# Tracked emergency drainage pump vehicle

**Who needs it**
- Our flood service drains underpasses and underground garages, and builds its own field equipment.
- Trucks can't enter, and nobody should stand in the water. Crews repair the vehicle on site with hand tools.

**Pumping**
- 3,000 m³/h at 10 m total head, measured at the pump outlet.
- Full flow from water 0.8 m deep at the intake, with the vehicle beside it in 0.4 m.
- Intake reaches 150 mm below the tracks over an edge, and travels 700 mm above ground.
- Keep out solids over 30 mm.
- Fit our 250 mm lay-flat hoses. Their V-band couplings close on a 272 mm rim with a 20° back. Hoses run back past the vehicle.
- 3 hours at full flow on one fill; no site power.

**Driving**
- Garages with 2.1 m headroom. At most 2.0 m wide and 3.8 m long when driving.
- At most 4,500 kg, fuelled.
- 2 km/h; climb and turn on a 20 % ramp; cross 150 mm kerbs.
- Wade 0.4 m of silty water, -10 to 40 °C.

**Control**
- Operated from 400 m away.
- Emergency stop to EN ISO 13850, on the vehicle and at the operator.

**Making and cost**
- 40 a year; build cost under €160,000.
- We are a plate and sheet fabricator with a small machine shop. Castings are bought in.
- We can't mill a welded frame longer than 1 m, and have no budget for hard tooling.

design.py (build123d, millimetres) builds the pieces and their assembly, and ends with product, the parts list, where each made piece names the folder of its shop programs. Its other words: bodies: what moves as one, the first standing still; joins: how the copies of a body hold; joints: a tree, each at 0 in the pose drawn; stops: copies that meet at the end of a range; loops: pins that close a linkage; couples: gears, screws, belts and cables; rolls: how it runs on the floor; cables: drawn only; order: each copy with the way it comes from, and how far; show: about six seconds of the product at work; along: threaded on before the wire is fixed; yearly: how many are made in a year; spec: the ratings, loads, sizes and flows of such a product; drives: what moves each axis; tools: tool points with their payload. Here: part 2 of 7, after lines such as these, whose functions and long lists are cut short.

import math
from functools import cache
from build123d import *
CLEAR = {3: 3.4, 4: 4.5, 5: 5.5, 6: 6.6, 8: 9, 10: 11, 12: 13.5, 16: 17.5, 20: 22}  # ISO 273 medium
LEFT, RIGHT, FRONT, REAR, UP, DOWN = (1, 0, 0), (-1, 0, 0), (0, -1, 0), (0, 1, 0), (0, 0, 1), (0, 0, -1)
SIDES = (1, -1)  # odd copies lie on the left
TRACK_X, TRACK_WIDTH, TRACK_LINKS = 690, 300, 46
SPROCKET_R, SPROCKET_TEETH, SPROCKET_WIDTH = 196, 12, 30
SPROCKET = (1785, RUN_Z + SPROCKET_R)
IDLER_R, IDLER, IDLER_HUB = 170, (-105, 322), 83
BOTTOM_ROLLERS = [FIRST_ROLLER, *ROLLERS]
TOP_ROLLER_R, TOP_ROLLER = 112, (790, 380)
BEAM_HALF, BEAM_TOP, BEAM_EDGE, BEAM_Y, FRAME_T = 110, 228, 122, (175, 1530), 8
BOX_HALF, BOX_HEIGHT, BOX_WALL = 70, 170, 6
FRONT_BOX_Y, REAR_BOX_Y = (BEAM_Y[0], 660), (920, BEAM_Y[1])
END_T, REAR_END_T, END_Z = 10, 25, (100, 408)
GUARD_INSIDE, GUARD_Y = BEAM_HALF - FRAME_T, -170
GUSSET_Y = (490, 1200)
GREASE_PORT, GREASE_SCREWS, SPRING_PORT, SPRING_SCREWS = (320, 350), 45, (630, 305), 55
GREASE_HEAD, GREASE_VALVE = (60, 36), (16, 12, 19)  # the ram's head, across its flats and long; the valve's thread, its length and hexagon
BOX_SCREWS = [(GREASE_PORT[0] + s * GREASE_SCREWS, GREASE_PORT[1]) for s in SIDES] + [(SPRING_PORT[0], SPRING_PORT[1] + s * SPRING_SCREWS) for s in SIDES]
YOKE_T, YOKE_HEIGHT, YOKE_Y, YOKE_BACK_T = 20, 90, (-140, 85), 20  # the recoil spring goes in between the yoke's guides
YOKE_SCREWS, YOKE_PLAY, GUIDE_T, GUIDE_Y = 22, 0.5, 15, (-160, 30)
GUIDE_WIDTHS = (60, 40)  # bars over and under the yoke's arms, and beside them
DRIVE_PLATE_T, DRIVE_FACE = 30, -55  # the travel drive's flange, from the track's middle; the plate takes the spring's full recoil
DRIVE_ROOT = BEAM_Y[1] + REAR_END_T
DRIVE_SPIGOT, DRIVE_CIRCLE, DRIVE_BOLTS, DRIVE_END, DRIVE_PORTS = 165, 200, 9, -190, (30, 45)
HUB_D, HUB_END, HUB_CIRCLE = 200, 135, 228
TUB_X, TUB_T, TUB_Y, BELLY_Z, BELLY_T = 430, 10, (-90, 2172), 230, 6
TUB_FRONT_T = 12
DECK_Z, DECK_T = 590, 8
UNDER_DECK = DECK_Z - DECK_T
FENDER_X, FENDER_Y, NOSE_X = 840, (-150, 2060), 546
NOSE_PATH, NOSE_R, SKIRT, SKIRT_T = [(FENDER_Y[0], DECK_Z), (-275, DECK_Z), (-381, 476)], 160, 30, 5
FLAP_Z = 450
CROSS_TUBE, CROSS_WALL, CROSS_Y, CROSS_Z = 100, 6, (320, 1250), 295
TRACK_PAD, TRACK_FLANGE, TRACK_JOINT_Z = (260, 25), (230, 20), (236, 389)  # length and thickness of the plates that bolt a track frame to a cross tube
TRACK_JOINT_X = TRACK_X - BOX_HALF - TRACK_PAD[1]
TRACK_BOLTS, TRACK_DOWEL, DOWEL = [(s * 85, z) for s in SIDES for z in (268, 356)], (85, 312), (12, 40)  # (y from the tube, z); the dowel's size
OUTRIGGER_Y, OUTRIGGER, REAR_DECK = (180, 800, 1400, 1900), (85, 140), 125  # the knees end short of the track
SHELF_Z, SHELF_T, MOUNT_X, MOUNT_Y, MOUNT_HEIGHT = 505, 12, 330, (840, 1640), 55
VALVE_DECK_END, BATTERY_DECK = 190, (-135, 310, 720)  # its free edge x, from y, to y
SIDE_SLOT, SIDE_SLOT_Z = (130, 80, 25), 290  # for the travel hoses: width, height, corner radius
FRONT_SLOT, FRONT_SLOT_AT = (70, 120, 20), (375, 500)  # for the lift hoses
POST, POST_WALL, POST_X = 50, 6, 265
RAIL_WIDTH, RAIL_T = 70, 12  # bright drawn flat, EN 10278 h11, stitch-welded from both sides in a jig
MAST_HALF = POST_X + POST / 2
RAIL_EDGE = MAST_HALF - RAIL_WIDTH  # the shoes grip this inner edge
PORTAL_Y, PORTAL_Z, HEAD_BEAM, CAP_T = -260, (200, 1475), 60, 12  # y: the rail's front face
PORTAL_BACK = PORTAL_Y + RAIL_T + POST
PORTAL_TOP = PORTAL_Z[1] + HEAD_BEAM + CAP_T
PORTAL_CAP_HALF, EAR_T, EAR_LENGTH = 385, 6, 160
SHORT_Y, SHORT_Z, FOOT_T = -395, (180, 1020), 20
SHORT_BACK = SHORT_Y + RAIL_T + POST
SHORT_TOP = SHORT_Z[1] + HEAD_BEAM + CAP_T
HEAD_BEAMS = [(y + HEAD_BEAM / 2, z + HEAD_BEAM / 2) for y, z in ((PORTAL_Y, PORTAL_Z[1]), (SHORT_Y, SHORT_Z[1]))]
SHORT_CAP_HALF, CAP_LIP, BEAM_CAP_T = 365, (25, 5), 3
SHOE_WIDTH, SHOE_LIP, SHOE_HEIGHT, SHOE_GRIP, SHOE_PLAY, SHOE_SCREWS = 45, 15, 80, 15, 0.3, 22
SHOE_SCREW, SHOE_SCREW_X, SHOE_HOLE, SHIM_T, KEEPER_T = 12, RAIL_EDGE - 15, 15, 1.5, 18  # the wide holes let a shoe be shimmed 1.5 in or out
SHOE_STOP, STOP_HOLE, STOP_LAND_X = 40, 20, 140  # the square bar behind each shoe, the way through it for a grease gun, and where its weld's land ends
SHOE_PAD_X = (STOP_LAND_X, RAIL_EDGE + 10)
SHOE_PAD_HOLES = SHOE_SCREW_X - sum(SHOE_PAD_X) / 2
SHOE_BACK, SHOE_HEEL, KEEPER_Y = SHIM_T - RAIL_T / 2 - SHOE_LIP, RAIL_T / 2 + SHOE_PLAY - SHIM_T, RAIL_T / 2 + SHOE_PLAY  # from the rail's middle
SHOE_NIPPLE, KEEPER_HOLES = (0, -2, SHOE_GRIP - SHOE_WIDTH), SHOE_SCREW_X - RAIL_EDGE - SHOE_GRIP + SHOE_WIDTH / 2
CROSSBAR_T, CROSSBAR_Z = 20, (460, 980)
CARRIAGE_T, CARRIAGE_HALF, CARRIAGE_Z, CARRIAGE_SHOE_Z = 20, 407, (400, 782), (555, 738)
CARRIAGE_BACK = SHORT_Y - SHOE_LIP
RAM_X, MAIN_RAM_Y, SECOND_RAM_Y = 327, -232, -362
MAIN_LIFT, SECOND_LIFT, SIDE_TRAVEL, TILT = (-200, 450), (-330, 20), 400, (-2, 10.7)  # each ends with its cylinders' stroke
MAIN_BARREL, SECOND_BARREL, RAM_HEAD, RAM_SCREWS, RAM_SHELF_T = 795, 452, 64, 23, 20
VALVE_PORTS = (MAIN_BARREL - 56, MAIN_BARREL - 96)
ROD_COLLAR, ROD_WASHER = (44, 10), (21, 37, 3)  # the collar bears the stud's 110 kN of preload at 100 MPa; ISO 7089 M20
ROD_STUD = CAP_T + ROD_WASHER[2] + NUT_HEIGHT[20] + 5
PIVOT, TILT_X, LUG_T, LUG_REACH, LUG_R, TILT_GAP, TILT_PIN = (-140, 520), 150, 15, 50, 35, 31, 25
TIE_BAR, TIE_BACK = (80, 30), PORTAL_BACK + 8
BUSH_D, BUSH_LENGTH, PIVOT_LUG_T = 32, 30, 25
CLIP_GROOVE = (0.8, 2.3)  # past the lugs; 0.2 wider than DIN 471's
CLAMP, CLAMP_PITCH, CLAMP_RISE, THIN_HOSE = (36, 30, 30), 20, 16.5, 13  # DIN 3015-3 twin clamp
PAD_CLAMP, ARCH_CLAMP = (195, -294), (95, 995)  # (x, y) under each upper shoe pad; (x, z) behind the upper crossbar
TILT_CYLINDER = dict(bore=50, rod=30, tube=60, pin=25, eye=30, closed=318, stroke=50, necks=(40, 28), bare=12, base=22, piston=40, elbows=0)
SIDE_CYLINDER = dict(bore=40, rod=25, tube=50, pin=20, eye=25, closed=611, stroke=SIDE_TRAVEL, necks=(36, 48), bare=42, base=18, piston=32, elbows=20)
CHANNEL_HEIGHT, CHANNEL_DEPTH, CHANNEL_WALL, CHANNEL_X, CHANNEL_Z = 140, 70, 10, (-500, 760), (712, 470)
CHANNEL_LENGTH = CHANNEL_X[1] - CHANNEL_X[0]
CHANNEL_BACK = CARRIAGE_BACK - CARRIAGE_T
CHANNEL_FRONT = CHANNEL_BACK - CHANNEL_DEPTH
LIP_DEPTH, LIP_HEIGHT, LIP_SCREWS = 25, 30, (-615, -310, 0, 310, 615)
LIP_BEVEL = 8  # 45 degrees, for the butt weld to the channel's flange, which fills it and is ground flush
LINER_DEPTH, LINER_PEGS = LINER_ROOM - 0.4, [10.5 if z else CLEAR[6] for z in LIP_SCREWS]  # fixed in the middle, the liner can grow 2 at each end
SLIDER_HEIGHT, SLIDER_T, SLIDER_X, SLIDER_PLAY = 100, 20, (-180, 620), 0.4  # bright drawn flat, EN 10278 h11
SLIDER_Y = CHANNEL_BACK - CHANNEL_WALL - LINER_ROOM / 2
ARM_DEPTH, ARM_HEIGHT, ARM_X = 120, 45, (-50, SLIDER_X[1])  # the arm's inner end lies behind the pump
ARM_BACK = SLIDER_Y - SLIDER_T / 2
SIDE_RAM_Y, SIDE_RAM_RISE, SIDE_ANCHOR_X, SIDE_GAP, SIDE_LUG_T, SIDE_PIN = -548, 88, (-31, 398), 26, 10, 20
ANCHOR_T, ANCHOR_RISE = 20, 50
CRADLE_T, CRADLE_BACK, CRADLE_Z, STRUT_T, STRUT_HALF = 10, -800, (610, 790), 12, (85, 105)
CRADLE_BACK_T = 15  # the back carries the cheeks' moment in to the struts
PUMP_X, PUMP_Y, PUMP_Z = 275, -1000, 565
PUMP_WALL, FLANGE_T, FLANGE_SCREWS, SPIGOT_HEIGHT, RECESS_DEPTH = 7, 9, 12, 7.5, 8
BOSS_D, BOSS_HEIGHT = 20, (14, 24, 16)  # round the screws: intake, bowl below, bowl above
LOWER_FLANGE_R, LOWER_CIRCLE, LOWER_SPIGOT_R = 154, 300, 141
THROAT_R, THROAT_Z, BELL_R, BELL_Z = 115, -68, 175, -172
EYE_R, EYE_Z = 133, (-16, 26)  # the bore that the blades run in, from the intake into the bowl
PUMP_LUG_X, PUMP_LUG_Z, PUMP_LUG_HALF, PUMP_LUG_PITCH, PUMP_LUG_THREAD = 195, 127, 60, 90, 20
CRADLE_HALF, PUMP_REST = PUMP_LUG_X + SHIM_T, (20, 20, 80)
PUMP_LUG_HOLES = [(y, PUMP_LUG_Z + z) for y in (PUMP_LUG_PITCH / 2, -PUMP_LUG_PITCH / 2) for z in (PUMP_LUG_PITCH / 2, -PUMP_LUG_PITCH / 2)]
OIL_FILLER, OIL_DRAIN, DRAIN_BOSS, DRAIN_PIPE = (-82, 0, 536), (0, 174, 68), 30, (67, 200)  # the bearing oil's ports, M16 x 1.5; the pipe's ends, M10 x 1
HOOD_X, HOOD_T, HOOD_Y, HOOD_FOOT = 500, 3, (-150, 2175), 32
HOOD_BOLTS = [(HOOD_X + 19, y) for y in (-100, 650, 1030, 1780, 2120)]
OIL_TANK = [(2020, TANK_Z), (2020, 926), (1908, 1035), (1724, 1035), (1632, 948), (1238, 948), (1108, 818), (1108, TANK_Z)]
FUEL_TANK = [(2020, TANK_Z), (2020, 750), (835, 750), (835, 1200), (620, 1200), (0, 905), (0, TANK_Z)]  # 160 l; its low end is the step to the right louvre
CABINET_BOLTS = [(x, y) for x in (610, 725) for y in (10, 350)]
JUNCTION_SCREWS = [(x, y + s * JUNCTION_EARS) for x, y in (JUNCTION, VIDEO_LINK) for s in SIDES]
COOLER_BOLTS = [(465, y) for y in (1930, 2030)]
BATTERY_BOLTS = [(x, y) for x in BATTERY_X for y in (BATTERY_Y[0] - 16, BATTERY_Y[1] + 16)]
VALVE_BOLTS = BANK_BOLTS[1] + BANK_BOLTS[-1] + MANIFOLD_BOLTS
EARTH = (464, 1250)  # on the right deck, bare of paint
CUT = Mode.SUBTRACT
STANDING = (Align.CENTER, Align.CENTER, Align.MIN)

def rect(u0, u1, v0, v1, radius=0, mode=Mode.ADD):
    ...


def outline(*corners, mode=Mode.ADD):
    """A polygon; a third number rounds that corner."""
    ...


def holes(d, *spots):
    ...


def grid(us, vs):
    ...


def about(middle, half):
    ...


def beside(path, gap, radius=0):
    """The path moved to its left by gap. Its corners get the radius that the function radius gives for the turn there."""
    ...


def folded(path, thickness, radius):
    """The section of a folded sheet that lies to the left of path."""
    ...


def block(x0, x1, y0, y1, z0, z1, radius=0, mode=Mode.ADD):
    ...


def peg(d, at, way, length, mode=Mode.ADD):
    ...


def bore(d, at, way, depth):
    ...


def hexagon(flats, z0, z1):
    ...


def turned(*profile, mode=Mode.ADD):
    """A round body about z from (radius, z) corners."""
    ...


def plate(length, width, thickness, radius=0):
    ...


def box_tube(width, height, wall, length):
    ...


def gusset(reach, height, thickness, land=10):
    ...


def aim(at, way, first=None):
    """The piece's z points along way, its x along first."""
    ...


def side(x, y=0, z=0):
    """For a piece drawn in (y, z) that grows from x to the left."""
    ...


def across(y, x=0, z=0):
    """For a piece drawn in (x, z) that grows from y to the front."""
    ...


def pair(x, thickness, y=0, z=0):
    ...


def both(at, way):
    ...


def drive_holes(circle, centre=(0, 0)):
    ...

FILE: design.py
def make_roller_bracket():
    y, z = TOP_ROLLER
    with BuildPart() as bracket:
        with BuildSketch():
            outline((y - 85, 180), (y + 85, 180), (y + 85, 250), (y + 18, z + 32, 15), (y - 18, z + 32, 15), (y - 85, 250))
            holes(CLEAR[16], TOP_ROLLER)
        extrude(amount=FRAME_T)
    return bracket.part


def make_beam_gusset():
    return gusset(30, 70, FRAME_T, 8)


def make_track_pad():
    """It stands on the roller beam and spans the box's inner wall, and so leads the cross tube's moment into the box's top and floor"""
    with BuildPart() as pad:
        with BuildSketch():
            rect(*about(0, TRACK_PAD[0] / 2), BEAM_TOP, TRACK_JOINT_Z[1])
            holes(16, *TRACK_BOLTS)
            holes(DOWEL[0], TRACK_DOWEL)
        extrude(amount=TRACK_PAD[1])
    return pad.part


def make_drive_plate():
    y, z = SPROCKET
    with BuildPart() as mount:
        with BuildSketch():
            outline((DRIVE_ROOT, z - 130), (y, z - 130), (y, z + 130), (DRIVE_ROOT, z + 150))
            with Locations(SPROCKET):
                Circle(130)
            holes(DRIVE_SPIGOT + 0.6, SPROCKET)
            holes(CLEAR[12], *drive_holes(DRIVE_CIRCLE, SPROCKET))
        extrude(amount=DRIVE_PLATE_T)
    return mount.part


def box_cover(size, screws):
    with BuildPart() as cover:
        with BuildSketch():
            RectangleRounded(*size)
            holes(CLEAR[6], (screws, 0), (-screws, 0))
        extrude(amount=3)
    return cover.part


def make_grease_cover():
    return box_cover((114, 52, 14), GREASE_SCREWS)


def make_spring_cover():
    return box_cover((134, 50, 8), SPRING_SCREWS)


def make_lashing_ring():
    with BuildPart() as eye:
        with BuildSketch(Plane.XY.offset(4)):
            with Locations((0, -38)):
                RectangleRounded(72, 72, 22, rotation=45)
                RectangleRounded(50, 50, 12, rotation=45, mode=CUT)
        extrude(amount=11)
        fillet(eye.edges().filter_by(Plane.XY), 4)
        block(-16, 16, -16, 12, 0, 19, 5)
    return eye.part


def on_tracks(*places):
    return [Pos(s * TRACK_X, 0, 0) * place for s in SIDES for place in places]


def outward(out, *spots):
    """On each track, out from its middle, with z pointing away from the vehicle and y up."""
    return [aim((s * (TRACK_X + out), y, z), (s, 0, 0), (0, s, 0)) for s in SIDES for y, z in spots]


def axle_ends(half, *spots):
    return on_tracks(*[place for y, z in spots for place in both((half, y, z), LEFT)])


def on_track_joints(x, *spots):
    """At each end of both cross tubes, with z pointing to the vehicle's middle."""
    return [aim((s * x, tube + y, z), (-s, 0, 0)) for s in SIDES for tube in CROSS_Y for y, z in spots]


def joint_plates(x, thickness):
    return [Pos(0, y, 0) * place for place in pair(x, thickness) for y in CROSS_Y]


PLACES = {
    "Rubber track": on_tracks(side(0)),
    "Roller beam": on_tracks(Pos()),
    **{name: [across(FRONT_BOX_Y[1], s * TRACK_X, BEAM_TOP + BOX_HEIGHT / 2)] for s, name in zip(SIDES, ("Left front box", "Right front box"))},
    "Rear box": on_tracks(across(REAR_BOX_Y[1], z=BEAM_TOP + BOX_HEIGHT / 2)),
    "Bulkhead": on_tracks(across(FRONT_BOX_Y[1] + END_T), across(REAR_BOX_Y[0])),
    "Front end plate": on_tracks(across(BEAM_Y[0])),
    "Rear end plate": [across(DRIVE_ROOT, TRACK_X), aim((-TRACK_X, BEAM_Y[1], 0), REAR, RIGHT)],
    "Idler guard": on_tracks(*pair(GUARD_INSIDE, FRAME_T)),
    **{name: on_tracks(*[across(end, s * (GUARD_INSIDE - width / 2), z) for s in SIDES for z in about(IDLER[1], YOKE_HEIGHT / 2 + YOKE_PLAY + t * GUIDE_T / 2)])
       for name, width, end, t in zip(("Yoke guide", "Side guide"), GUIDE_WIDTHS, (BEAM_Y[0] - END_T, GUIDE_Y[1]), SIDES)},
    "Roller bracket": on_tracks(*pair(BEAM_HALF, FRAME_T)),
    "Beam gusset": [aim((s * (TRACK_X + BOX_HALF), y + s * FRAME_T / 2, BEAM_TOP), (0, -s, 0), (s, 0, 0)) for s in SIDES for y in GUSSET_Y],
    "Drive plate": pair(TRACK_X + DRIVE_FACE - DRIVE_PLATE_T, DRIVE_PLATE_T),
    "Track pad": joint_plates(TRACK_JOINT_X, TRACK_PAD[1]),
    "Track dowel": on_track_joints(TRACK_JOINT_X + TRACK_PAD[1] - 1, TRACK_DOWEL),
    "Lashing ring": [place for rings in zip(outward(BEAM_HALF, (40, 305)), outward(BOX_HALF, (1470, 322))) for place in rings],
    "Grease cover": outward(BOX_HALF, GREASE_PORT),
    "Spring cover": [place * Rot(0, 0, 90) for place in outward(BOX_HALF, SPRING_PORT)],
    "Grease cover screw": outward(BOX_HALF + 3, *BOX_SCREWS),
    "Yoke arm": on_tracks(*[across(YOKE_Y[1], s * (IDLER_HUB + YOKE_T) / 2, IDLER[1]) for s in SIDES]),
    "Yoke plate": on_tracks(across(YOKE_Y[1] + YOKE_BACK_T, z=IDLER[1])),
    "Yoke bolt": on_tracks(*both((YOKE_SCREWS, YOKE_Y[1], IDLER[1]), FRONT)),
    "Tensioner": on_tracks(aim((0, YOKE_Y[1] + YOKE_BACK_T, IDLER[1]), REAR, LEFT)),
    "Tensioner bolt": on_tracks(aim((0, FRONT_BOX_Y[1] + END_T, IDLER[1]), REAR)),
    "Grease valve": outward(GREASE_HEAD[0] / 2, GREASE_PORT),
    "Grease plug": both((TRACK_X - GREASE_HEAD[0] / 2, *GREASE_PORT), RIGHT),
    "Idler": outward(0, IDLER),
    "Idler axle": outward(0, IDLER),
    "Idler bolt": axle_ends(IDLER_HUB / 2 + YOKE_T, IDLER),
    "Bottom roller": outward(0, *BOTTOM_ROLLERS),
    "Bottom roller axle": outward(0, *BOTTOM_ROLLERS),
    "Top roller": outward(0, TOP_ROLLER),
    "Top roller axle": outward(0, TOP_ROLLER),
    "Roller bolt": [aim((t * TRACK_X + s * half, y, z), (s, 0, 0)) for s in SIDES for t in SIDES
                    for half, (y, z) in ((BEAM_HALF + FRAME_T, TOP_ROLLER), *[(BEAM_HALF, spot) for spot in BOTTOM_ROLLERS])],
    "Travel motor": outward(0, SPROCKET),
    "Travel hub": outward(0, SPROCKET),
    "Travel motor bolt": [place * Rot(180, 0, 0) for place in outward(DRIVE_FACE - DRIVE_PLATE_T, *drive_holes(DRIVE_CIRCLE, SPROCKET))],
    "Sprocket": outward(0, SPROCKET),
    "Sprocket screw": outward(SPROCKET_WIDTH / 2, *drive_holes(HUB_CIRCLE, SPROCKET)),
}


# ---------------------------------------------------------------- tub and fenders
def make_tub_side():
    with BuildPart() as wall:
        with BuildSketch():
            rect(*TUB_Y, BELLY_Z, UNDER_DECK)
            for y in CROSS_Y:
                rect(*about(y, CROSS_TUBE / 2 + 0.4), *about(CROSS_Z - 0.4, CROSS_TUBE / 2 + 0.4), 1.5 * CROSS_WALL, CUT)  # the wall rests on the tube
                holes(38, *[(y + u, z) for u, z in TRACK_BOLTS])  # a socket reaches the track bolts from inside
            with Locations((SPROCKET[0], SIDE_SLOT_Z)):
                RectangleRounded(*SIDE_SLOT, mode=CUT)
        extrude(amount=TUB_T)
    return wall.part


def make_belly_plate():
    with BuildPart() as belly:
        with BuildSketch():
            rect(*about(0, TUB_X + TUB_T), *TUB_Y)
            holes(120, (0, 1480))  # under the sump's plug
            holes(40, *grid(about(0, 380), (60, 2080)))  # drains
        extrude(amount=BELLY_T)
    return belly.part


def make_tub_front():
    with BuildPart() as wall:
        with BuildSketch():
            rect(-TUB_X, TUB_X, BELLY_Z, UNDER_DECK)
            for s in SIDES:
                rect(*about(s * TILT_X, 55), BELLY_Z + 12, CROSS_Z + 70, 12, CUT)  # tilt cylinders
                with Locations((s * FRONT_SLOT_AT[0], FRONT_SLOT_AT[1])):
                    RectangleRounded(*FRONT_SLOT, mode=CUT)
        extrude(amount=TUB_FRONT_T)
    return wall.part


def make_tub_rear():
    return plate(2 * TUB_X, UNDER_DECK - BELLY_Z, FRAME_T)


def make_cross_tube():
    return box_tube(CROSS_TUBE, CROSS_TUBE, CROSS_WALL, 2 * (TRACK_JOINT_X - TRACK_FLANGE[1]))


def make_track_flange():
    """Both flanges of a side are bolted to one jig while they are welded, and so are the pads"""
    with BuildPart() as flange:
        with BuildSketch():
            rect(*about(0, TRACK_FLANGE[0] / 2), *TRACK_JOINT_Z, 10)
            holes(CLEAR[16], *TRACK_BOLTS)
            holes(DOWEL[0] + 0.5, TRACK_DOWEL, (0, CROSS_Z))  # the second vents the tube
        extrude(amount=TRACK_FLANGE[1])
    return flange.part


def make_engine_shelf():
    with BuildPart() as shelf:
        with BuildSketch():
            rect(-65, TUB_X - MOUNT_X, -65, 65)
            holes(CLEAR[16], (0, 0))
        extrude(amount=SHELF_T)
    return shelf.part


def make_shelf_gusset():
    return gusset(150, 60, FRAME_T)


def make_outrigger():
    """A knee under the deck"""
    return gusset(*OUTRIGGER, FRAME_T)


def deck(bolts, screws=()):
    with BuildPart() as sheet:
        with BuildSketch():
            rect(TUB_X, FENDER_X, *FENDER_Y)
            rect(TUB_X, NOSE_X, FENDER_Y[0], HOOD_Y[1])
            holes(8, *bolts, *HOOD_BOLTS, *COOLER_BOLTS)
            if screws:
                holes(5, *screws)
        extrude(amount=DECK_T)
    return sheet.part


def make_left_deck():
    return deck(CABINET_BOLTS + tank_bolts(OIL_TANK), JUNCTION_SCREWS)


def make_right_deck():
    return deck([*tank_bolts(FUEL_TANK), EARTH])


def make_valve_deck():
    with BuildPart() as sheet:
        with BuildSketch():
            rect(-TUB_X, TUB_X, FENDER_Y[0], VALVE_DECK_END)
            holes(8, *VALVE_BOLTS)
        extrude(amount=DECK_T)
    return sheet.part


def make_battery_deck():
    """It keeps the batteries above the water and under the lid"""
    with BuildPart() as sheet:
        with BuildSketch():
            rect(-TUB_X, *BATTERY_DECK)
            holes(8, *BATTERY_BOLTS)
        extrude(amount=DECK_T)
    return sheet.part


def make_rear_deck():
    return plate(2 * TUB_X, REAR_DECK, DECK_T)


def make_fender_nose():
    with BuildPart() as nose:
        with BuildSketch():
            folded(NOSE_PATH, DECK_T, NOSE_R)
        extrude(amount=FENDER_X - NOSE_X)
    return nose.part


def make_fender_skirt():
    end = FENDER_Y[1] - DECK_T
    with BuildPart() as skirt:
        with BuildSketch():
            outline((end, FLAP_Z), (end, UNDER_DECK), *beside(NOSE_PATH, DECK_T, lambda turn: NOSE_R)[1:], *beside(NOSE_PATH, SKIRT, lambda turn: NOSE_R + DECK_T - SKIRT)[:0:-1],
                    (1880, DECK_Z - SKIRT, 200), (1985, FLAP_Z))
        extrude(amount=SKIRT_T)
    return skirt.part


def make_fender_flap():
    return plate(FENDER_X - NOSE_X, UNDER_DECK - FLAP_Z, DECK_T)


MOUNTS = [(s * MOUNT_X, y) for s in SIDES for y in MOUNT_Y]
PLACES |= {
    "Tub side": pair(TUB_X, TUB_T),
    "Belly plate": [Pos(0, 0, BELLY_Z - BELLY_T)],
    "Tub front": [across(TUB_Y[0] + TUB_FRONT_T)],
    "Tub rear": [across(TUB_Y[1], z=(BELLY_Z + UNDER_DECK) / 2)],
    "Cross tube": [side(TRACK_FLANGE[1] - TRACK_JOINT_X, y, CROSS_Z) for y in CROSS_Y],
    "Track flange": joint_plates(TRACK_JOINT_X - TRACK_FLANGE[1], TRACK_FLANGE[1]),
    "Track bolt": on_track_joints(TRACK_JOINT_X - TRACK_FLANGE[1], *TRACK_BOLTS),
    "Engine shelf": [Pos(x, y, SHELF_Z - SHELF_T) * Rot(0, 0, 180 * (x < 0)) for x, y in MOUNTS],
    "Shelf gusset": [aim((s * TUB_X, y + 45 + s * FRAME_T / 2, SHELF_Z - SHELF_T), (0, -s, 0), (-s, 0, 0)) for s in SIDES for y in MOUNT_Y],
    "Outrigger": [aim((s * (TUB_X + TUB_T), y - s * FRAME_T / 2, UNDER_DECK), (0, s, 0), (s, 0, 0)) for s in SIDES for y in OUTRIGGER_Y],
    "Left deck": [Pos(0, 0, UNDER_DECK)],
    "Right deck": [Pos(0, 0, DECK_Z) * Rot(0, 180, 0)],
    "Valve deck": [Pos(0, 0, UNDER_DECK)],
    "Battery deck": [Pos(0, 0, UNDER_DECK)],
    "Side edging": pair(TUB_X, TUB_T, SPROCKET[0], SIDE_SLOT_Z),
    "Front edging": [across(TUB_Y[0] + TUB_FRONT_T, s * FRONT_SLOT_AT[0], FRONT_SLOT_AT[1]) for s in SIDES],
    "Rear deck": [Pos(0, HOOD_Y[1] - REAR_DECK / 2, UNDER_DECK)],
    "Fender nose": pair(NOSE_X, FENDER_X - NOSE_X),
    "Fender skirt": pair(FENDER_X - SKIRT_T, SKIRT_T),
    "Fender flap": [across(FENDER_Y[1], s * (NOSE_X + FENDER_X) / 2, (FLAP_Z + UNDER_DECK) / 2) for s in SIDES],
}


# ---------------------------------------------------------------- mast
def make_portal_post():
    """Solid square bar, as it takes the tilt cylinders' whole moment at the pivot"""
    return plate(POST, POST, PORTAL_Z[1] - PORTAL_Z[0])


def make_portal_rail():
    return plate(RAIL_WIDTH, RAIL_T, PORTAL_Z[1] - PORTAL_Z[0])


def make_short_post():
    """Solid square bar, as it takes the carriage's moment under the lower crossbar"""
    return plate(POST, POST, SHORT_Z[1] - SHORT_Z[0])


def make_short_rail():
    return plate(RAIL_WIDTH, RAIL_T, SHORT_Z[1] - SHORT_Z[0])


def make_head_beam():
    return box_tube(HEAD_BEAM, HEAD_BEAM, POST_WALL, 2 * MAST_HALF)


def mast_cap(half, depth, ram_offset):
    with BuildPart() as cap:
        with BuildSketch():
            RectangleRounded(2 * half, depth, 6)
            holes(CLEAR[20], (RAM_X, ram_offset), (-RAM_X, ram_offset))
        extrude(amount=CAP_T)
    return cap.part


def make_portal_cap():
    return mast_cap(PORTAL_CAP_HALF, 80, 0)


def make_short_cap():
    return mast_cap(SHORT_CAP_HALF, 76, 0)


def make_cap_lip():
    """It stiffens the short cap's front edge."""
    return plate(2 * SHORT_CAP_HALF - 12, *CAP_LIP)


def make_beam_cap():
    return plate(HEAD_BEAM - POST_WALL, HEAD_BEAM - POST_WALL, BEAM_CAP_T, POST_WALL)


def make_portal_ear():
    """A channel that stiffens the cap over each rod."""
    with BuildPart() as ear:
        with BuildSketch(Plane.YZ.offset(RAM_X - PORTAL_CAP_HALF)):
            folded([(54, -22), (54, EAR_T), (-54, EAR_T), (-54, -22)], EAR_T, 8)
        extrude(amount=EAR_LENGTH)
        bore(CLEAR[20], (0, 0, 0), UP, EAR_T)
    return ear.part


def make_tie_bar():
    return plate(TIE_BAR[1], TIE_BAR[0], 2 * POST_X - POST)


def lug(reach, base, hole, thickness):
    """The hole is the origin; the welded edge lies at x = reach."""
    with BuildPart() as ear:
        with BuildSketch():
            lean = math.atan2(base, reach) + math.acos(LUG_R / math.hypot(reach, base))
            touch = (LUG_R * math.cos(lean), LUG_R * math.sin(lean))
            Circle(LUG_R)
            outline((reach, -base), (reach, base), touch, (touch[0], -touch[1]))
            Circle(hole / 2, mode=CUT)
        extrude(amount=thickness)
    return ear.part


def make_tilt_lug():
    return lug(LUG_REACH, 38, TILT_PIN, LUG_T)


def make_pivot_lug():
    return lug(PIVOT[0] - PORTAL_BACK, 55, BUSH_D, PIVOT_LUG_T)


def make_pivot_bush():
    with BuildPart() as bush:
        Cylinder(BUSH_D / 2 + 0.03, BUSH_LENGTH)
        Cylinder(TILT_PIN / 2, BUSH_LENGTH, mode=CUT)
    return bush.part


def pin_profile(d, grip, groove):
    """Head below z = 0."""
    r, end, (near, far) = d / 2 - 0.04, grip + 6, (grip + z for z in CLIP_GROOVE)
    return [(0, -6), (d - 2, -6), (d - 1, -5), (d - 1, 0), (r, 0), (r, near), (groove / 2, near), (groove / 2, far), (r, far), (r, end - 1), (r - 1, end), (0, end)]


TILT_GRIP, SIDE_GRIP = TILT_GAP + 2 * LUG_T, SIDE_GAP + 2 * SIDE_LUG_T
TILT_PIN_PROFILE, SIDE_PIN_PROFILE = pin_profile(TILT_PIN, TILT_GRIP, 23.9), pin_profile(SIDE_PIN, SIDE_GRIP, 19)


def make_tilt_pin():
    with BuildPart() as pin:
        turned(*TILT_PIN_PROFILE)
    return pin.part


def make_side_pin():
    with BuildPart() as pin:
        turned(*SIDE_PIN_PROFILE)
    return pin.part


def cylinder_eye(size, x, neck):
    with Locations(aim((x, 0, 0), REAR)):
        Cylinder(size["pin"], size["eye"])
    block(x, x + neck, *about(0, size["eye"] / 2), *about(0, 0.7 * size["pin"]))
    peg(7, (x, 0, 0), UP, size["pin"] + 10)  # grease nipple
    bore(size["pin"] + 0.1, (x, -size["eye"], 0), REAR, 2 * size["eye"])


def cylinder_ports(size):
    """Along the barrel from its pin, and the height of their elbows, which face each other."""
    floor = size["necks"][0] + size["base"]
    return floor + 4, floor + size["piston"] + size["stroke"], size["tube"] / 2 + 20


def eye_barrel(size):
    neck, length = size["necks"][0], size["closed"] - sum(size["necks"]) - size["bare"]
    *ports, high = cylinder_ports(size)
    with BuildPart() as barrel:
        peg(size["tube"], (neck, 0, 0), LEFT, length)
        chamfer(barrel.edges().filter_by(GeomType.CIRCLE), 2)
        for x, way in zip(ports, (LEFT, RIGHT)):
            peg(22, (x, 0, 0), UP, high + 9)
            if size["elbows"]:
                peg(16, (x, 0, high), way, size["elbows"])
        cylinder_eye(size, 0, neck + 1)
        bore(size["bore"], (neck + size["base"], 0, 0), LEFT, size["piston"] + size["stroke"])
        bore(size["rod"] + 0.1, (neck + size["base"], 0, 0), LEFT, length)
    return barrel.part


def eye_rod(size):
    tail = size["necks"][0] + size["base"]
    with BuildPart() as rod:
        peg(size["bore"] - 0.1, (tail, 0, 0), LEFT, size["piston"])
        peg(size["rod"] - 0.1, (tail, 0, 0), LEFT, size["closed"] - size["necks"][1] - tail)
        cylinder_eye(size, size["closed"], -size["necks"][1] - 1)
    return rod.part


def hanging_rod(d, piston, length, stud):
    """The face of the collar is the origin; the piston lies below. A spanner holds the collar's flats while the nut is tightened."""
    collar, high = ROD_COLLAR
    with BuildPart() as rod:
        turned((0, -length), (piston / 2 - 0.05, -length), (piston / 2 - 0.05, 36 - length), (d / 2, 36 - length), (d / 2, -high), (collar / 2, -high), (collar / 2, 0), (10, 0), (10, stud), (0, stud))
        for s in SIDES:
            block(*about(0, collar / 2), s * 20.5, s * collar, -high, 0, mode=CUT)
    return rod.part


def make_main_rod():
    return hanging_rod(30, 50, PORTAL_TOP - CAP_T - SHORT_Z[0] - 40 - MAIN_LIFT[1], ROD_STUD + EAR_T)


def make_second_rod():
    return hanging_rod(25, 40, SHORT_TOP - CAP_T - CARRIAGE_Z[1] + SECOND_BARREL - 20 - SECOND_LIFT[1], ROD_STUD)


def make_main_barrel():
    """It stands on z = 0; the load-holding valve sits at its head, toward +x."""
    with BuildPart() as barrel:
        turned((0, 0), (30, 0), (30, MAIN_BARREL - 2), (28, MAIN_BARREL), (0, MAIN_BARREL))
        peg(12, (38, 0, 40), UP, MAIN_BARREL - 150)  # pipe to the base
        block(20, 46, -10, 10, 30, 52)
        block(20, 50, -16, 16, MAIN_BARREL - 125, MAIN_BARREL - 40)
        bore(50, (0, 0, 40), UP, MAIN_LIFT[1] - MAIN_LIFT[0] + 36)
        bore(30.1, (0, 0, 40), UP, MAIN_BARREL)
        bore(20, (0, 0, 0), UP, 30)
        for z in VALVE_PORTS:
            bore(18, (50, 0, z), RIGHT, 14)
    return barrel.part


def make_load_valve():
    """The main barrel's valve with its banjo bolts and the bent pipes round the barrel's head, in the barrel's coordinates."""
    z, (upper, lower) = MAIN_BARREL - 68, VALVE_PORTS
    with BuildPart() as valve:
        block(84, 116, -32, 32, z - 34, z + 34, 3)
        for dz in VALVE_PORTS:
            peg(22, (50, 0, dz), LEFT, 34)
            peg(18, (50, 0, dz), RIGHT, 12)
            peg(28, (58, 0, dz), LEFT, 16)
        for root, bow, end, ways in ((upper, upper + 20, upper - 8, (UP, DOWN)), (lower, lower - 38, lower - 36, (DOWN, RIGHT))):
            with BuildLine() as path:
                Spline((66, 0, root), (38, -30, bow), (0, -40, end), tangents=ways)
            with BuildSketch(Plane(aim((66, 0, root), ways[0]))):
                Circle(5)
            sweep(path=path.line)
            peg(20, (0, -30, end), FRONT, 20)
        peg(16, (100, -16, z - 42), UP, 84)  # the cartridge's two caps
        for y, dz in grid(about(0, 20), about(z, 22)):
            bore(9, (116, y, dz), RIGHT, 8)
    return valve.part


def make_second_barrel():
    """It hangs from its square head at z = 0; the load-holding valve behind the head has its ports underneath."""
    with BuildPart() as barrel:
        peg(50, (0, 0, 0), DOWN, SECOND_BARREL)
        block(*about(0, RAM_HEAD / 2), *about(0, RAM_HEAD / 2), -46, 0, 4)
        block(-28, 28, 0, PAD_CLAMP[1] - SECOND_RAM_Y + CLAMP_PITCH, -46, -10, 3)
        bore(40, (0, 0, 20 - SECOND_BARREL), UP, SECOND_LIFT[1] - SECOND_LIFT[0] + 36)
        bore(25.1, (0, 0, 0), DOWN, 100)
        for x, y in grid(about(0, RAM_SCREWS), about(0, RAM_SCREWS)):
            bore(8, (x, y, 0), DOWN, 18)
    return barrel.part


def make_mast_foot():
    with BuildPart() as foot:
        with BuildSketch():
            rect(-SHORT_CAP_HALF, SHORT_CAP_HALF, SHORT_Y - 11, PORTAL_Y - 18, 6)
            for s in SIDES:  # wings under the main cylinders
                rect(s * (MAST_HALF + 5), s * SHORT_CAP_HALF, SHORT_BACK, MAIN_RAM_Y + 35, 6)
                holes(CLEAR[20], (s * RAM_X, MAIN_RAM_Y))
                holes(56, (s * RAM_X, SECOND_RAM_Y))
        extrude(amount=FOOT_T)
    return foot.part


def make_ram_guard():
    return plate(95, 220, FRAME_T)


def make_mast_apron():
    return plate(2 * POST_X, 220, 4)


def shoe_holes(x, z):
    return grid(about(0, x), about(z, SHOE_SCREWS))


def make_crossbar():
    return plate(CROSSBAR_T, SHOE_HEIGHT, 2 * MAST_HALF)


SHOE_PAD = PORTAL_Y - SHOE_LIP - SHORT_BACK - CROSSBAR_T

def make_shoe_pad():
    with BuildPart() as pad:
        Box(SHOE_PAD_X[1] - SHOE_PAD_X[0], SHOE_HEIGHT, SHOE_PAD, align=STANDING)
        for y in about(0, SHOE_SCREWS):
            bore(SHOE_SCREW, (SHOE_PAD_HOLES, y, 0), UP, SHOE_PAD)
    return pad.part


def make_shoe_stop():
    """Welded on three sides behind a shoe, it takes the rail's side thrust: 50 kN when one strainer, slid out, carries the vehicle's nose"""
    with BuildPart() as stop:
        Box(SHOE_STOP, SHOE_STOP, SHOE_HEIGHT - 20)
        bore(STOP_HOLE, (-SHOE_STOP / 2, 0, 0), LEFT, SHOE_STOP)
    return stop.part


def make_stop_shim():
    """This pack fills the gap between shoe and stop, and sets the side play; the grease nipple keeps it in. Its leaves are drawn as one"""
    with BuildPart() as shim:
        with BuildSketch():
            rect(*about(0, SHOE_HEIGHT / 2), SHOE_BACK - SHIM_T, SHOE_BACK - SHIM_T + SHOE_STOP, 2)
            holes(6.2, SHOE_NIPPLE[:2])
        extrude(amount=SHIM_T)
    return shim.part


def make_hose_clamp():
    """Its weld plate lies on z = 0 and the hoses run along y"""
    with BuildPart() as clamp:
        block(*about(0, CLAMP[0] / 2), *about(0, CLAMP[1] / 2), 0, CLAMP[2], 3)
        for x in about(0, CLAMP_PITCH / 2):
            bore(THIN_HOSE, (x, -CLAMP[1] / 2, CLAMP_RISE), REAR, CLAMP[1])
    return clamp.part


def make_guide_shoe():
    """The rail's edge lies on z = 0, between the shoe's lip and its keeper; the screws run along y"""
    with BuildPart() as shoe:
        block(*about(0, SHOE_HEIGHT / 2), SHOE_BACK, SHOE_HEEL, SHOE_GRIP - SHOE_WIDTH, SHOE_GRIP)
        block(*about(0, SHOE_HEIGHT / 2), -KEEPER_Y, SHOE_HEEL, -SHOE_PLAY, SHOE_GRIP, mode=CUT)
        for x in about(0, SHOE_SCREWS):
            bore(SHOE_HOLE, (x, SHOE_BACK, SHOE_SCREW_X - RAIL_EDGE), REAR, SHOE_HEEL - SHOE_BACK)
        bore(6, SHOE_NIPPLE, UP, 8)
        bore(5, SHOE_NIPPLE, UP, SHOE_WIDTH - SHOE_GRIP)  # grease way
    return shoe.part


def make_shoe_keeper():
    with BuildPart() as keeper:
        Box(SHOE_WIDTH, KEEPER_T, SHOE_HEIGHT)
        for z in about(0, SHOE_SCREWS):
            bore(CLEAR[SHOE_SCREW], (KEEPER_HOLES, -KEEPER_T / 2, z), REAR, KEEPER_T)
    return keeper.part


def make_shoe_shim():
    """One pack brings a shoe into line with its rail, the other sets its play. Their leaves are picked at assembly, and drawn as one"""
    with BuildPart() as shim:
        with BuildSketch():
            RectangleRounded(SHOE_HEIGHT, 26, 2)
            holes(CLEAR[SHOE_SCREW], (SHOE_SCREWS, 0), (-SHOE_SCREWS, 0))
        extrude(amount=SHIM_T)
    return shim.part


def make_grease_nipple():
    with BuildPart() as nipple:
        turned((0, -8), (3, -8), (3, 3), (2.2, 4), (2.2, 6), (3.25, 7.5), (2, 10), (0, 10))
        hexagon(7, 0, 3)
    return nipple.part


def make_carriage_plate():
    with BuildPart() as back:
        with BuildSketch():
            rect(-CARRIAGE_HALF, CARRIAGE_HALF, *CARRIAGE_Z, 6)
            rect(-STOP_LAND_X, STOP_LAND_X, CHANNEL_Z[1] + 20, CHANNEL_Z[0] - 20, 20, CUT)
            holes(SHOE_SCREW, *[spot for z in CARRIAGE_SHOE_Z for spot in shoe_holes(SHOE_SCREW_X, z)])
        extrude(amount=CARRIAGE_T)
    return back.part


def make_carriage_rib():
    return plate(12, 50, CARRIAGE_Z[1] - CARRIAGE_Z[0] - 60)


def make_ram_shelf():
    """The second cylinder's axis is the origin."""
    with BuildPart() as shelf:
        with BuildSketch():
            rect(-34, 34, CHANNEL_BACK - SECOND_RAM_Y, 36, 4)
            Circle(13, mode=CUT)
            rect(-13, 13, 0, 40, mode=CUT)  # the rod goes in from behind
            holes(CLEAR[8], *grid(about(0, RAM_SCREWS), about(0, RAM_SCREWS)))
        extrude(amount=RAM_SHELF_T)
    return shelf.part


# ---------------------------------------------------------------- cross slides
def make_slide_channel():
    """The back lies on y = 0."""
    with BuildPart() as channel:
        with BuildSketch():
            rect(*about(0, CHANNEL_HEIGHT / 2), 0, CHANNEL_DEPTH)
            rect(*about(0, CHANNEL_HEIGHT / 2 - CHANNEL_WALL), CHANNEL_WALL, CHANNEL_DEPTH, mode=CUT)
        extrude(amount=CHANNEL_LENGTH / 2, both=True)
    return channel.part


def make_channel_lip():
    with BuildPart() as lip:
        Box(LIP_DEPTH, LIP_HEIGHT, CHANNEL_LENGTH)
        chamfer(lip.edges().filter_by(Axis.Z).group_by(Axis.X)[-1].sort_by(Axis.Y)[0], LIP_BEVEL)
        for z in LIP_SCREWS:
            bore(6, (-LIP_DEPTH / 2, 0, z), LEFT, LIP_DEPTH)
    return lip.part


LINER_FLOOR = CHANNEL_HEIGHT / 2 - CHANNEL_WALL - SLIDER_HEIGHT / 2 - SLIDER_PLAY
LINER_SECTION = [(x * s, y) for s in SIDES for x, y in [(LINER_DEPTH / 2, SHIM_T - LIP_HEIGHT / 2), (LINER_DEPTH / 2, LIP_HEIGHT / 2), (SLIDER_T / 2 + SLIDER_PLAY, LIP_HEIGHT / 2),
                                                         (SLIDER_T / 2 + SLIDER_PLAY, LINER_FLOOR - LIP_HEIGHT / 2)][::s]]


def make_channel_liner():
    """It is shut in behind the lip, and the tips of the lip's screws peg it."""
    with BuildPart() as liner:
        with BuildSketch():
            outline(*LINER_SECTION)
        extrude(amount=CHANNEL_LENGTH / 2, both=True)
        for d, z in zip(LINER_PEGS, LIP_SCREWS):
            bore(d, (LINER_DEPTH / 2, 0, z), RIGHT, LINER_DEPTH / 2)
    return liner.part


def make_liner_shim():
    """Its gauge is picked to suit the welded channel, and sets the slider's play"""
    return plate(LINER_DEPTH, CHANNEL_LENGTH, SHIM_T)


def make_slider():
    return plate(SLIDER_T, SLIDER_HEIGHT, SLIDER_X[1] - SLIDER_X[0])


def make_slide_arm():
    """Solid flat bar, as the struts load it across its section. At full reach it still backs the slider far into the channel."""
    return plate(ARM_DEPTH, ARM_HEIGHT, ARM_X[1] - ARM_X[0])


def side_lug(drop):
    """The pin is the origin; the lug leans against the cylinder's push."""
    with BuildPart() as ear:
        with BuildSketch():
            outline((32, -drop), (32, 32, 30), (-24, 32, 30), (-75, -drop))
            Circle(SIDE_PIN / 2, mode=CUT)
        extrude(amount=SIDE_LUG_T)
    return ear.part


def make_rod_lug():
    return side_lug(SIDE_RAM_RISE - ARM_HEIGHT / 2)


def make_anchor_lug():
    return side_lug(SIDE_RAM_RISE - ANCHOR_RISE)


def make_anchor_shelf():
    return plate(80, ANCHOR_T, 115)


def strut(arm_z):
    front, back, (low, high) = CRADLE_BACK + CRADLE_T, ARM_BACK - ARM_DEPTH, CRADLE_Z
    with BuildPart() as web:
        with BuildSketch():
            if arm_z > low:
                outline((front, low + 10), (back - 20, arm_z - 55), (back + 70, arm_z - 55), (back + 70, arm_z - ARM_HEIGHT / 2), (back, arm_z - ARM_HEIGHT / 2),
                        (back, arm_z + ARM_HEIGHT / 2 - 4), (front + 40, high - 35), (front, high - 35))
            else:
                outline((front, low - 20), (back - 60, arm_z - 55), (back + 70, arm_z - 55), (back + 70, arm_z - ARM_HEIGHT / 2), (back, arm_z - ARM_HEIGHT / 2),
                        (back, arm_z + 70), (front + 40, high - 35), (front, high - 35))
        extrude(amount=STRUT_T)
    return web.part


def make_upper_strut():
    return strut(CHANNEL_Z[0])


def make_lower_strut():
    return strut(CHANNEL_Z[1])


def make_cradle_back():
    with BuildPart() as back:
        with BuildSketch():
            rect(-CRADLE_HALF, CRADLE_HALF, *CRADLE_Z)
            rect(-25, 25, PUMP_Z, PUMP_Z + OIL_DRAIN[2] + 25, 12, CUT)  # for the pump's oil drain
        extrude(amount=CRADLE_BACK_T)
    return back.part


def make_pump_rest():
    """The pump's pad lies on it while the bolts go in"""
    return plate(*PUMP_REST)


def make_cradle_shim():
    """It fills the play between pad and cheek once the pump is in"""
    with BuildPart() as shim:
        with BuildSketch():
            rect(*about(0, PUMP_LUG_HALF), *about(PUMP_LUG_Z, PUMP_LUG_HALF), 8)
            holes(CLEAR[12], *PUMP_LUG_HOLES)
        extrude(amount=SHIM_T)
    return shim.part


def make_cradle_side():
    low, high = CRADLE_Z
    with BuildPart() as cheek:
        with BuildSketch():
            outline((PUMP_Y - 65, low, 14), (CRADLE_BACK - 20, low), (CRADLE_BACK + 37, high - 38), (CRADLE_BACK + CRADLE_T, high - 38), (CRADLE_BACK + CRADLE_T, high), (PUMP_Y - 65, high - 8, 14))
            holes(CLEAR[12], *[(PUMP_Y + y, PUMP_Z + z) for y, z in PUMP_LUG_HOLES])
        extrude(amount=CRADLE_T)
    return cheek.part


def lugs(x, y, z, way):
    """Two tilt lugs either side of an eye at (x, y, z), welded toward way."""
    return [aim((x + s * TILT_GAP / 2, y, z), (s, 0, 0), way) for s in SIDES]


def side_lugs(x, z, s):
    return [aim((x, SIDE_RAM_Y + t * (SIDE_GAP + SIDE_LUG_T) / 2 + s * SIDE_LUG_T / 2, z + SIDE_RAM_RISE), (0, -s, 0), (s, 0, 0)) for t in SIDES]


def shoes(rail_y, levels):
    return [aim((s * RAIL_EDGE, rail_y + RAIL_T / 2, z), (s, 0, 0), (0, 0, -s)) for s in SIDES for z in levels]


def on_shoes(*places):
    """The main lift's shoes first, then the second lift's."""
    return [shoe * place for shoe in shoes(PORTAL_Y, CROSSBAR_Z) + shoes(SHORT_Y, CARRIAGE_SHOE_Z) for place in places]


TILT_ANCHOR_Y, TILT_ROD_Y = CROSS_Y[0] - CROSS_TUBE / 2 - LUG_REACH, TIE_BACK + LUG_REACH
TILT_PINS = [(s * x, y, z) for s in SIDES for x, y, z in ((POST_X, *PIVOT), (TILT_X, TILT_ANCHOR_Y, CROSS_Z), (TILT_X, TILT_ROD_Y, CROSS_Z))]
SLIDES = list(zip(SIDES, CHANNEL_Z, SIDE_ANCHOR_X))
SIDE_PINS = [(x + s * reach, z + SIDE_RAM_RISE) for s, z, x in SLIDES for reach in (0, SIDE_CYLINDER["closed"])]
CHANNEL_MIDDLE = sum(CHANNEL_X) / 2
UPPER_BAR_Z, CROSSBAR_Y = CROSSBAR_Z[1] - SHOE_HEIGHT / 2, SHORT_BACK + CROSSBAR_T / 2  # its underside; its middle
LIP_Z = CHANNEL_HEIGHT / 2 - CHANNEL_WALL - LIP_HEIGHT / 2
PLACES |= {
    "Portal post": [Pos(s * POST_X, PORTAL_BACK - POST / 2, PORTAL_Z[0]) for s in SIDES],
    "Portal rail": [Pos(s * (RAIL_EDGE + RAIL_WIDTH / 2), PORTAL_Y + RAIL_T / 2, PORTAL_Z[0]) for s in SIDES],
    "Head beam": [side(-MAST_HALF, *at) for at in HEAD_BEAMS],
    "Beam cap": [place for at in HEAD_BEAMS for place in pair(MAST_HALF, BEAM_CAP_T, *at)],
    "Portal cap": [Pos(0, MAIN_RAM_Y, PORTAL_TOP - CAP_T)],
    "Portal ear": [Pos(s * RAM_X, MAIN_RAM_Y, PORTAL_TOP) * Rot(0, 0, 180 * (s > 0)) for s in SIDES],
    "Tie bar": [side(POST / 2 - POST_X, TIE_BACK - TIE_BAR[1] / 2, CROSS_Z)],
    "Pivot lug": [aim((s * POST_X - PIVOT_LUG_T / 2, *PIVOT), LEFT, FRONT) for s in SIDES],
    "Pivot bush": [side(s * POST_X, *PIVOT) for s in SIDES],
    "Tilt lug": [place for x, y, z, way in ((POST_X, *PIVOT, REAR), (TILT_X, TILT_ANCHOR_Y, CROSS_Z, REAR), (TILT_X, TILT_ROD_Y, CROSS_Z, FRONT)) for s in SIDES for place in lugs(s * x, y, z, way)],
    "Tilt pin": [aim((x + math.copysign(TILT_GRIP / 2, x), y, z), (-math.copysign(1, x), 0, 0)) for x, y, z in TILT_PINS],
    "Tilt circlip": [aim((x - math.copysign(TILT_GRIP / 2 + CLIP_GROOVE[0], x), y, z), (-math.copysign(1, x), 0, 0)) for x, y, z in TILT_PINS],
    "Tilt barrel": [aim((s * TILT_X, TILT_ANCHOR_Y, CROSS_Z), UP, FRONT) for s in SIDES],
    "Tilt rod": [aim((s * TILT_X, TILT_ROD_Y + TILT_CYLINDER["closed"], CROSS_Z), UP, FRONT) for s in SIDES],
    "Short post": [Pos(s * POST_X, SHORT_BACK - POST / 2, SHORT_Z[0]) for s in SIDES],
    "Short rail": [Pos(s * (RAIL_EDGE + RAIL_WIDTH / 2), SHORT_Y + RAIL_T / 2, SHORT_Z[0]) for s in SIDES],
    "Short cap": [Pos(0, SECOND_RAM_Y, SHORT_TOP - CAP_T)],
    "Cap lip": [across(SHORT_Y, z=SHORT_TOP - CAP_T - CAP_LIP[0] / 2)],
    "Mast foot": [Pos(0, 0, SHORT_Z[0] - FOOT_T)],
    "Ram guard": [across(SHORT_Y, s * MAST_HALF, SHORT_Z[0] + 110) for s in SIDES],
    "Mast apron": [across(SHORT_BACK + 4, z=SHORT_Z[0] + 110)],
    "Crossbar": [side(-MAST_HALF, CROSSBAR_Y, z) for z in CROSSBAR_Z],
    "Shoe pad": [across(PORTAL_Y - SHOE_LIP, s * sum(SHOE_PAD_X) / 2, z) * Rot(0, 0, 180 * (s < 0)) for s in SIDES for z in CROSSBAR_Z],
    "Hose clamp": [*[aim((s * PAD_CLAMP[0], PAD_CLAMP[1], UPPER_BAR_Z), DOWN, REAR) for s in SIDES], aim((0, CROSSBAR_Y, UPPER_BAR_Z), DOWN, LEFT),
                   aim((ARCH_CLAMP[0], SHORT_BACK + CROSSBAR_T, ARCH_CLAMP[1]), REAR, LEFT)],
    "Main shoe": shoes(PORTAL_Y, CROSSBAR_Z),
    "Main shoe screw": [aim((x, PORTAL_Y + RAIL_T / 2 + KEEPER_Y + KEEPER_T, z), REAR) for level in CROSSBAR_Z for x, z in shoe_holes(SHOE_SCREW_X, level)],
    "Main rod": [Pos(s * RAM_X, MAIN_RAM_Y, PORTAL_TOP - CAP_T) for s in SIDES],
    "Main barrel": [Pos(s * RAM_X, MAIN_RAM_Y, SHORT_Z[0]) * Rot(0, 0, 180 * (s < 0)) for s in SIDES],
    "Load valve": [Pos(s * RAM_X, MAIN_RAM_Y, SHORT_Z[0]) * Rot(0, 0, 180 * (s < 0)) for s in SIDES],
    "Main barrel bolt": both((RAM_X, MAIN_RAM_Y, SHORT_Z[0] - FOOT_T), DOWN),
    "Main rod washer": both((RAM_X, MAIN_RAM_Y, PORTAL_TOP + EAR_T), UP),
    "Main rod nut": both((RAM_X, MAIN_RAM_Y, PORTAL_TOP + EAR_T + ROD_WASHER[2]), UP),
    "Carriage plate": [across(CARRIAGE_BACK)],
    "Carriage rib": [Pos(s * (CARRIAGE_HALF - 10), CARRIAGE_BACK + 25, CARRIAGE_Z[0] + 10) for s in SIDES],
    "Ram shelf": [Pos(s * RAM_X, SECOND_RAM_Y, CARRIAGE_Z[1]) for s in SIDES],
    "Second shoe": shoes(SHORT_Y, CARRIAGE_SHOE_Z),
    "Shoe keeper": on_shoes(aim((0, KEEPER_Y + KEEPER_T / 2, SHOE_GRIP - SHOE_WIDTH / 2), LEFT, UP)),
    "Shoe shim": on_shoes(*[across(y, z=SHOE_SCREW_X - RAIL_EDGE) for y in (SHOE_BACK, KEEPER_Y)]),
    "Shoe stop": on_shoes(aim((0, SHOE_BACK - SHIM_T + SHOE_STOP / 2, SHOE_NIPPLE[2] - SHIM_T - SHOE_STOP / 2), LEFT, UP)),
    "Stop shim": on_shoes(Pos(0, 0, SHOE_NIPPLE[2] - SHIM_T)),
    "Grease nipple": on_shoes(aim(SHOE_NIPPLE, DOWN) * Pos(0, 0, SHIM_T)),
    "Second shoe screw": [aim((x, SHORT_Y + RAIL_T / 2 + KEEPER_Y + KEEPER_T, z), REAR) for level in CARRIAGE_SHOE_Z for x, z in shoe_holes(SHOE_SCREW_X, level)],
    "Second rod": [Pos(s * RAM_X, SECOND_RAM_Y, SHORT_TOP - CAP_T) for s in SIDES],
    "Second barrel": [Pos(s * RAM_X, SECOND_RAM_Y, CARRIAGE_Z[1]) for s in SIDES],
    "Second barrel screw": [Pos(s * RAM_X + x, SECOND_RAM_Y + y, CARRIAGE_Z[1] + RAM_SHELF_T) for s in SIDES for x, y in grid(about(0, RAM_SCREWS), about(0, RAM_SCREWS))],
    "Second rod washer": both((RAM_X, SECOND_RAM_Y, SHORT_TOP), UP),
    "Second rod nut": both((RAM_X, SECOND_RAM_Y, SHORT_TOP + ROD_WASHER[2]), UP),
    "Slide channel": [aim((s * CHANNEL_MIDDLE, CHANNEL_BACK, z), LEFT, UP) for s, z, _ in SLIDES],
    "Channel lip": [aim((s * CHANNEL_MIDDLE, CHANNEL_FRONT + LIP_DEPTH / 2, z + t * LIP_Z), (t, 0, 0), FRONT) for s, z, _ in SLIDES for t in SIDES],
    "Channel liner": [aim((s * CHANNEL_MIDDLE, SLIDER_Y, z + t * LIP_Z), (t, 0, 0), FRONT) for s, z, _ in SLIDES for t in SIDES],
    "Liner shim": [aim((s * CHANNEL_MIDDLE, SLIDER_Y, z + t * (CHANNEL_HEIGHT / 2 - CHANNEL_WALL)), (0, 0, -t), FRONT) for s, z, _ in SLIDES for t in SIDES],
    "Liner screw": [aim((s * CHANNEL_MIDDLE + x, CHANNEL_FRONT, z + t * LIP_Z), FRONT) for s, z, _ in SLIDES for t in SIDES for x in LIP_SCREWS],
    "Anchor shelf": [aim((x + s * 36, CHANNEL_FRONT - 40, z + ANCHOR_RISE - ANCHOR_T / 2), (-s, 0, 0), REAR) for s, z, x in SLIDES],
    "Anchor lug": [place for s, z, x in SLIDES for place in side_lugs(x, z, s)],
    "Slider": [aim((s * SLIDER_X[0], SLIDER_Y, z), (s, 0, 0), REAR) for s, z, _ in SLIDES],
    "Slide arm": [aim((s * ARM_X[0], ARM_BACK - ARM_DEPTH / 2, z), (s, 0, 0), REAR) for s, z, _ in SLIDES],
    "Rod lug": [place for s, z, x in SLIDES for place in side_lugs(x + s * SIDE_CYLINDER["closed"], z, 1)],
    "Upper strut": [side(x - STRUT_T / 2) for x in about(PUMP_X, STRUT_HALF[0])],
    "Lower strut": [side(x - STRUT_T / 2) for x in about(-PUMP_X, STRUT_HALF[1])],
    "Cradle back": [across(CRADLE_BACK + CRADLE_T, s * PUMP_X) for s in SIDES],
    "Cradle side": [Pos(s * PUMP_X, 0, 0) * place for s in SIDES for place in pair(CRADLE_HALF, CRADLE_T)],
    "Side barrel": [aim((x, SIDE_RAM_Y, z + SIDE_RAM_RISE), UP, (s, 0, 0)) for s, z, x in SLIDES],
    "Side rod": [aim((x, SIDE_RAM_Y, z + SIDE_RAM_RISE), UP, (s, 0, 0)) for s, z, x in SLIDES],
    "Side pin": [aim((x, SIDE_RAM_Y - SIDE_GRIP / 2, z), REAR) for x, z in SIDE_PINS],
    "Side circlip": [aim((x, SIDE_RAM_Y + SIDE_GRIP / 2 + CLIP_GROOVE[0], z), REAR) for x, z in SIDE_PINS],
}


# ---------------------------------------------------------------- water pumps
def spigot(radius, z, way):
    """From the flange's face at z to the spigot's end, with a groove for a 2.5 mm O-ring."""
    r = radius - 0.05
    return [(r, z), (r, z + way * 1.8), (radius - 2, z + way * 1.8), (radius - 2, z + way * 4.95), (r, z + way * 4.95), (r, z + way * (SPIGOT_HEIGHT - 0.8)), (r - 0.8, z + way * SPIGOT_HEIGHT)]


INTAKE_OUTSIDE = [(148, -FLANGE_T), (141, -BOSS_HEIGHT[0]), (138, -22, 20), (123, -66), (125, -69), (125, -84), (122, -88), (124, -118, 50), (BELL_R, -160, 6), (BELL_R, BELL_Z)]
INTAKE_INSIDE = [(BELL_R - 7, BELL_Z), (BELL_R - 8, -163), (THROAT_R + 1, -121, 55), (THROAT_R, THROAT_Z - 18)]
INTAKE_BORE = [(THROAT_R, THROAT_Z), (EYE_R, EYE_Z[0]), (EYE_R, -RECESS_DEPTH), (LOWER_SPIGOT_R, -RECESS_DEPTH), (LOWER_SPIGOT_R, -1), (LOWER_SPIGOT_R + 1, 0)]


def screw_bosses(circle, inner, z0, z1):
    with BuildPart() as bosses:
        with BuildSketch(Plane.XY.offset(z0)):
            with PolarLocations(circle / 2 - BOSS_D / 4, FLANGE_SCREWS, start_angle=15):
                SlotCenterToCenter(BOSS_D / 2, BOSS_D)
            Circle(inner, mode=CUT)
        extrude(amount=z1 - z0)
    add(bosses.part)


def intake_casting(stock, mouth):
    with BuildPart() as casting:
        turned((LOWER_FLANGE_R, stock), (LOWER_FLANGE_R, -FLANGE_T), *INTAKE_OUTSIDE, *INTAKE_INSIDE, *mouth)
        screw_bosses(LOWER_CIRCLE, LOWER_SPIGOT_R + 2, -BOSS_HEIGHT[0], stock)
        screw_bosses(LOWER_CIRCLE, EYE_R + 4, -BOSS_HEIGHT[0], -RECESS_DEPTH - 1)
        with BuildSketch(*[Plane.XZ.rotated((0, 0, 45 * k - 10)) for k in range(8)]):  # ribs under the band
            outline((119, -82), (124, -82), (131, -120), (122, -112))
        extrude(amount=3, both=True)
    return casting.part
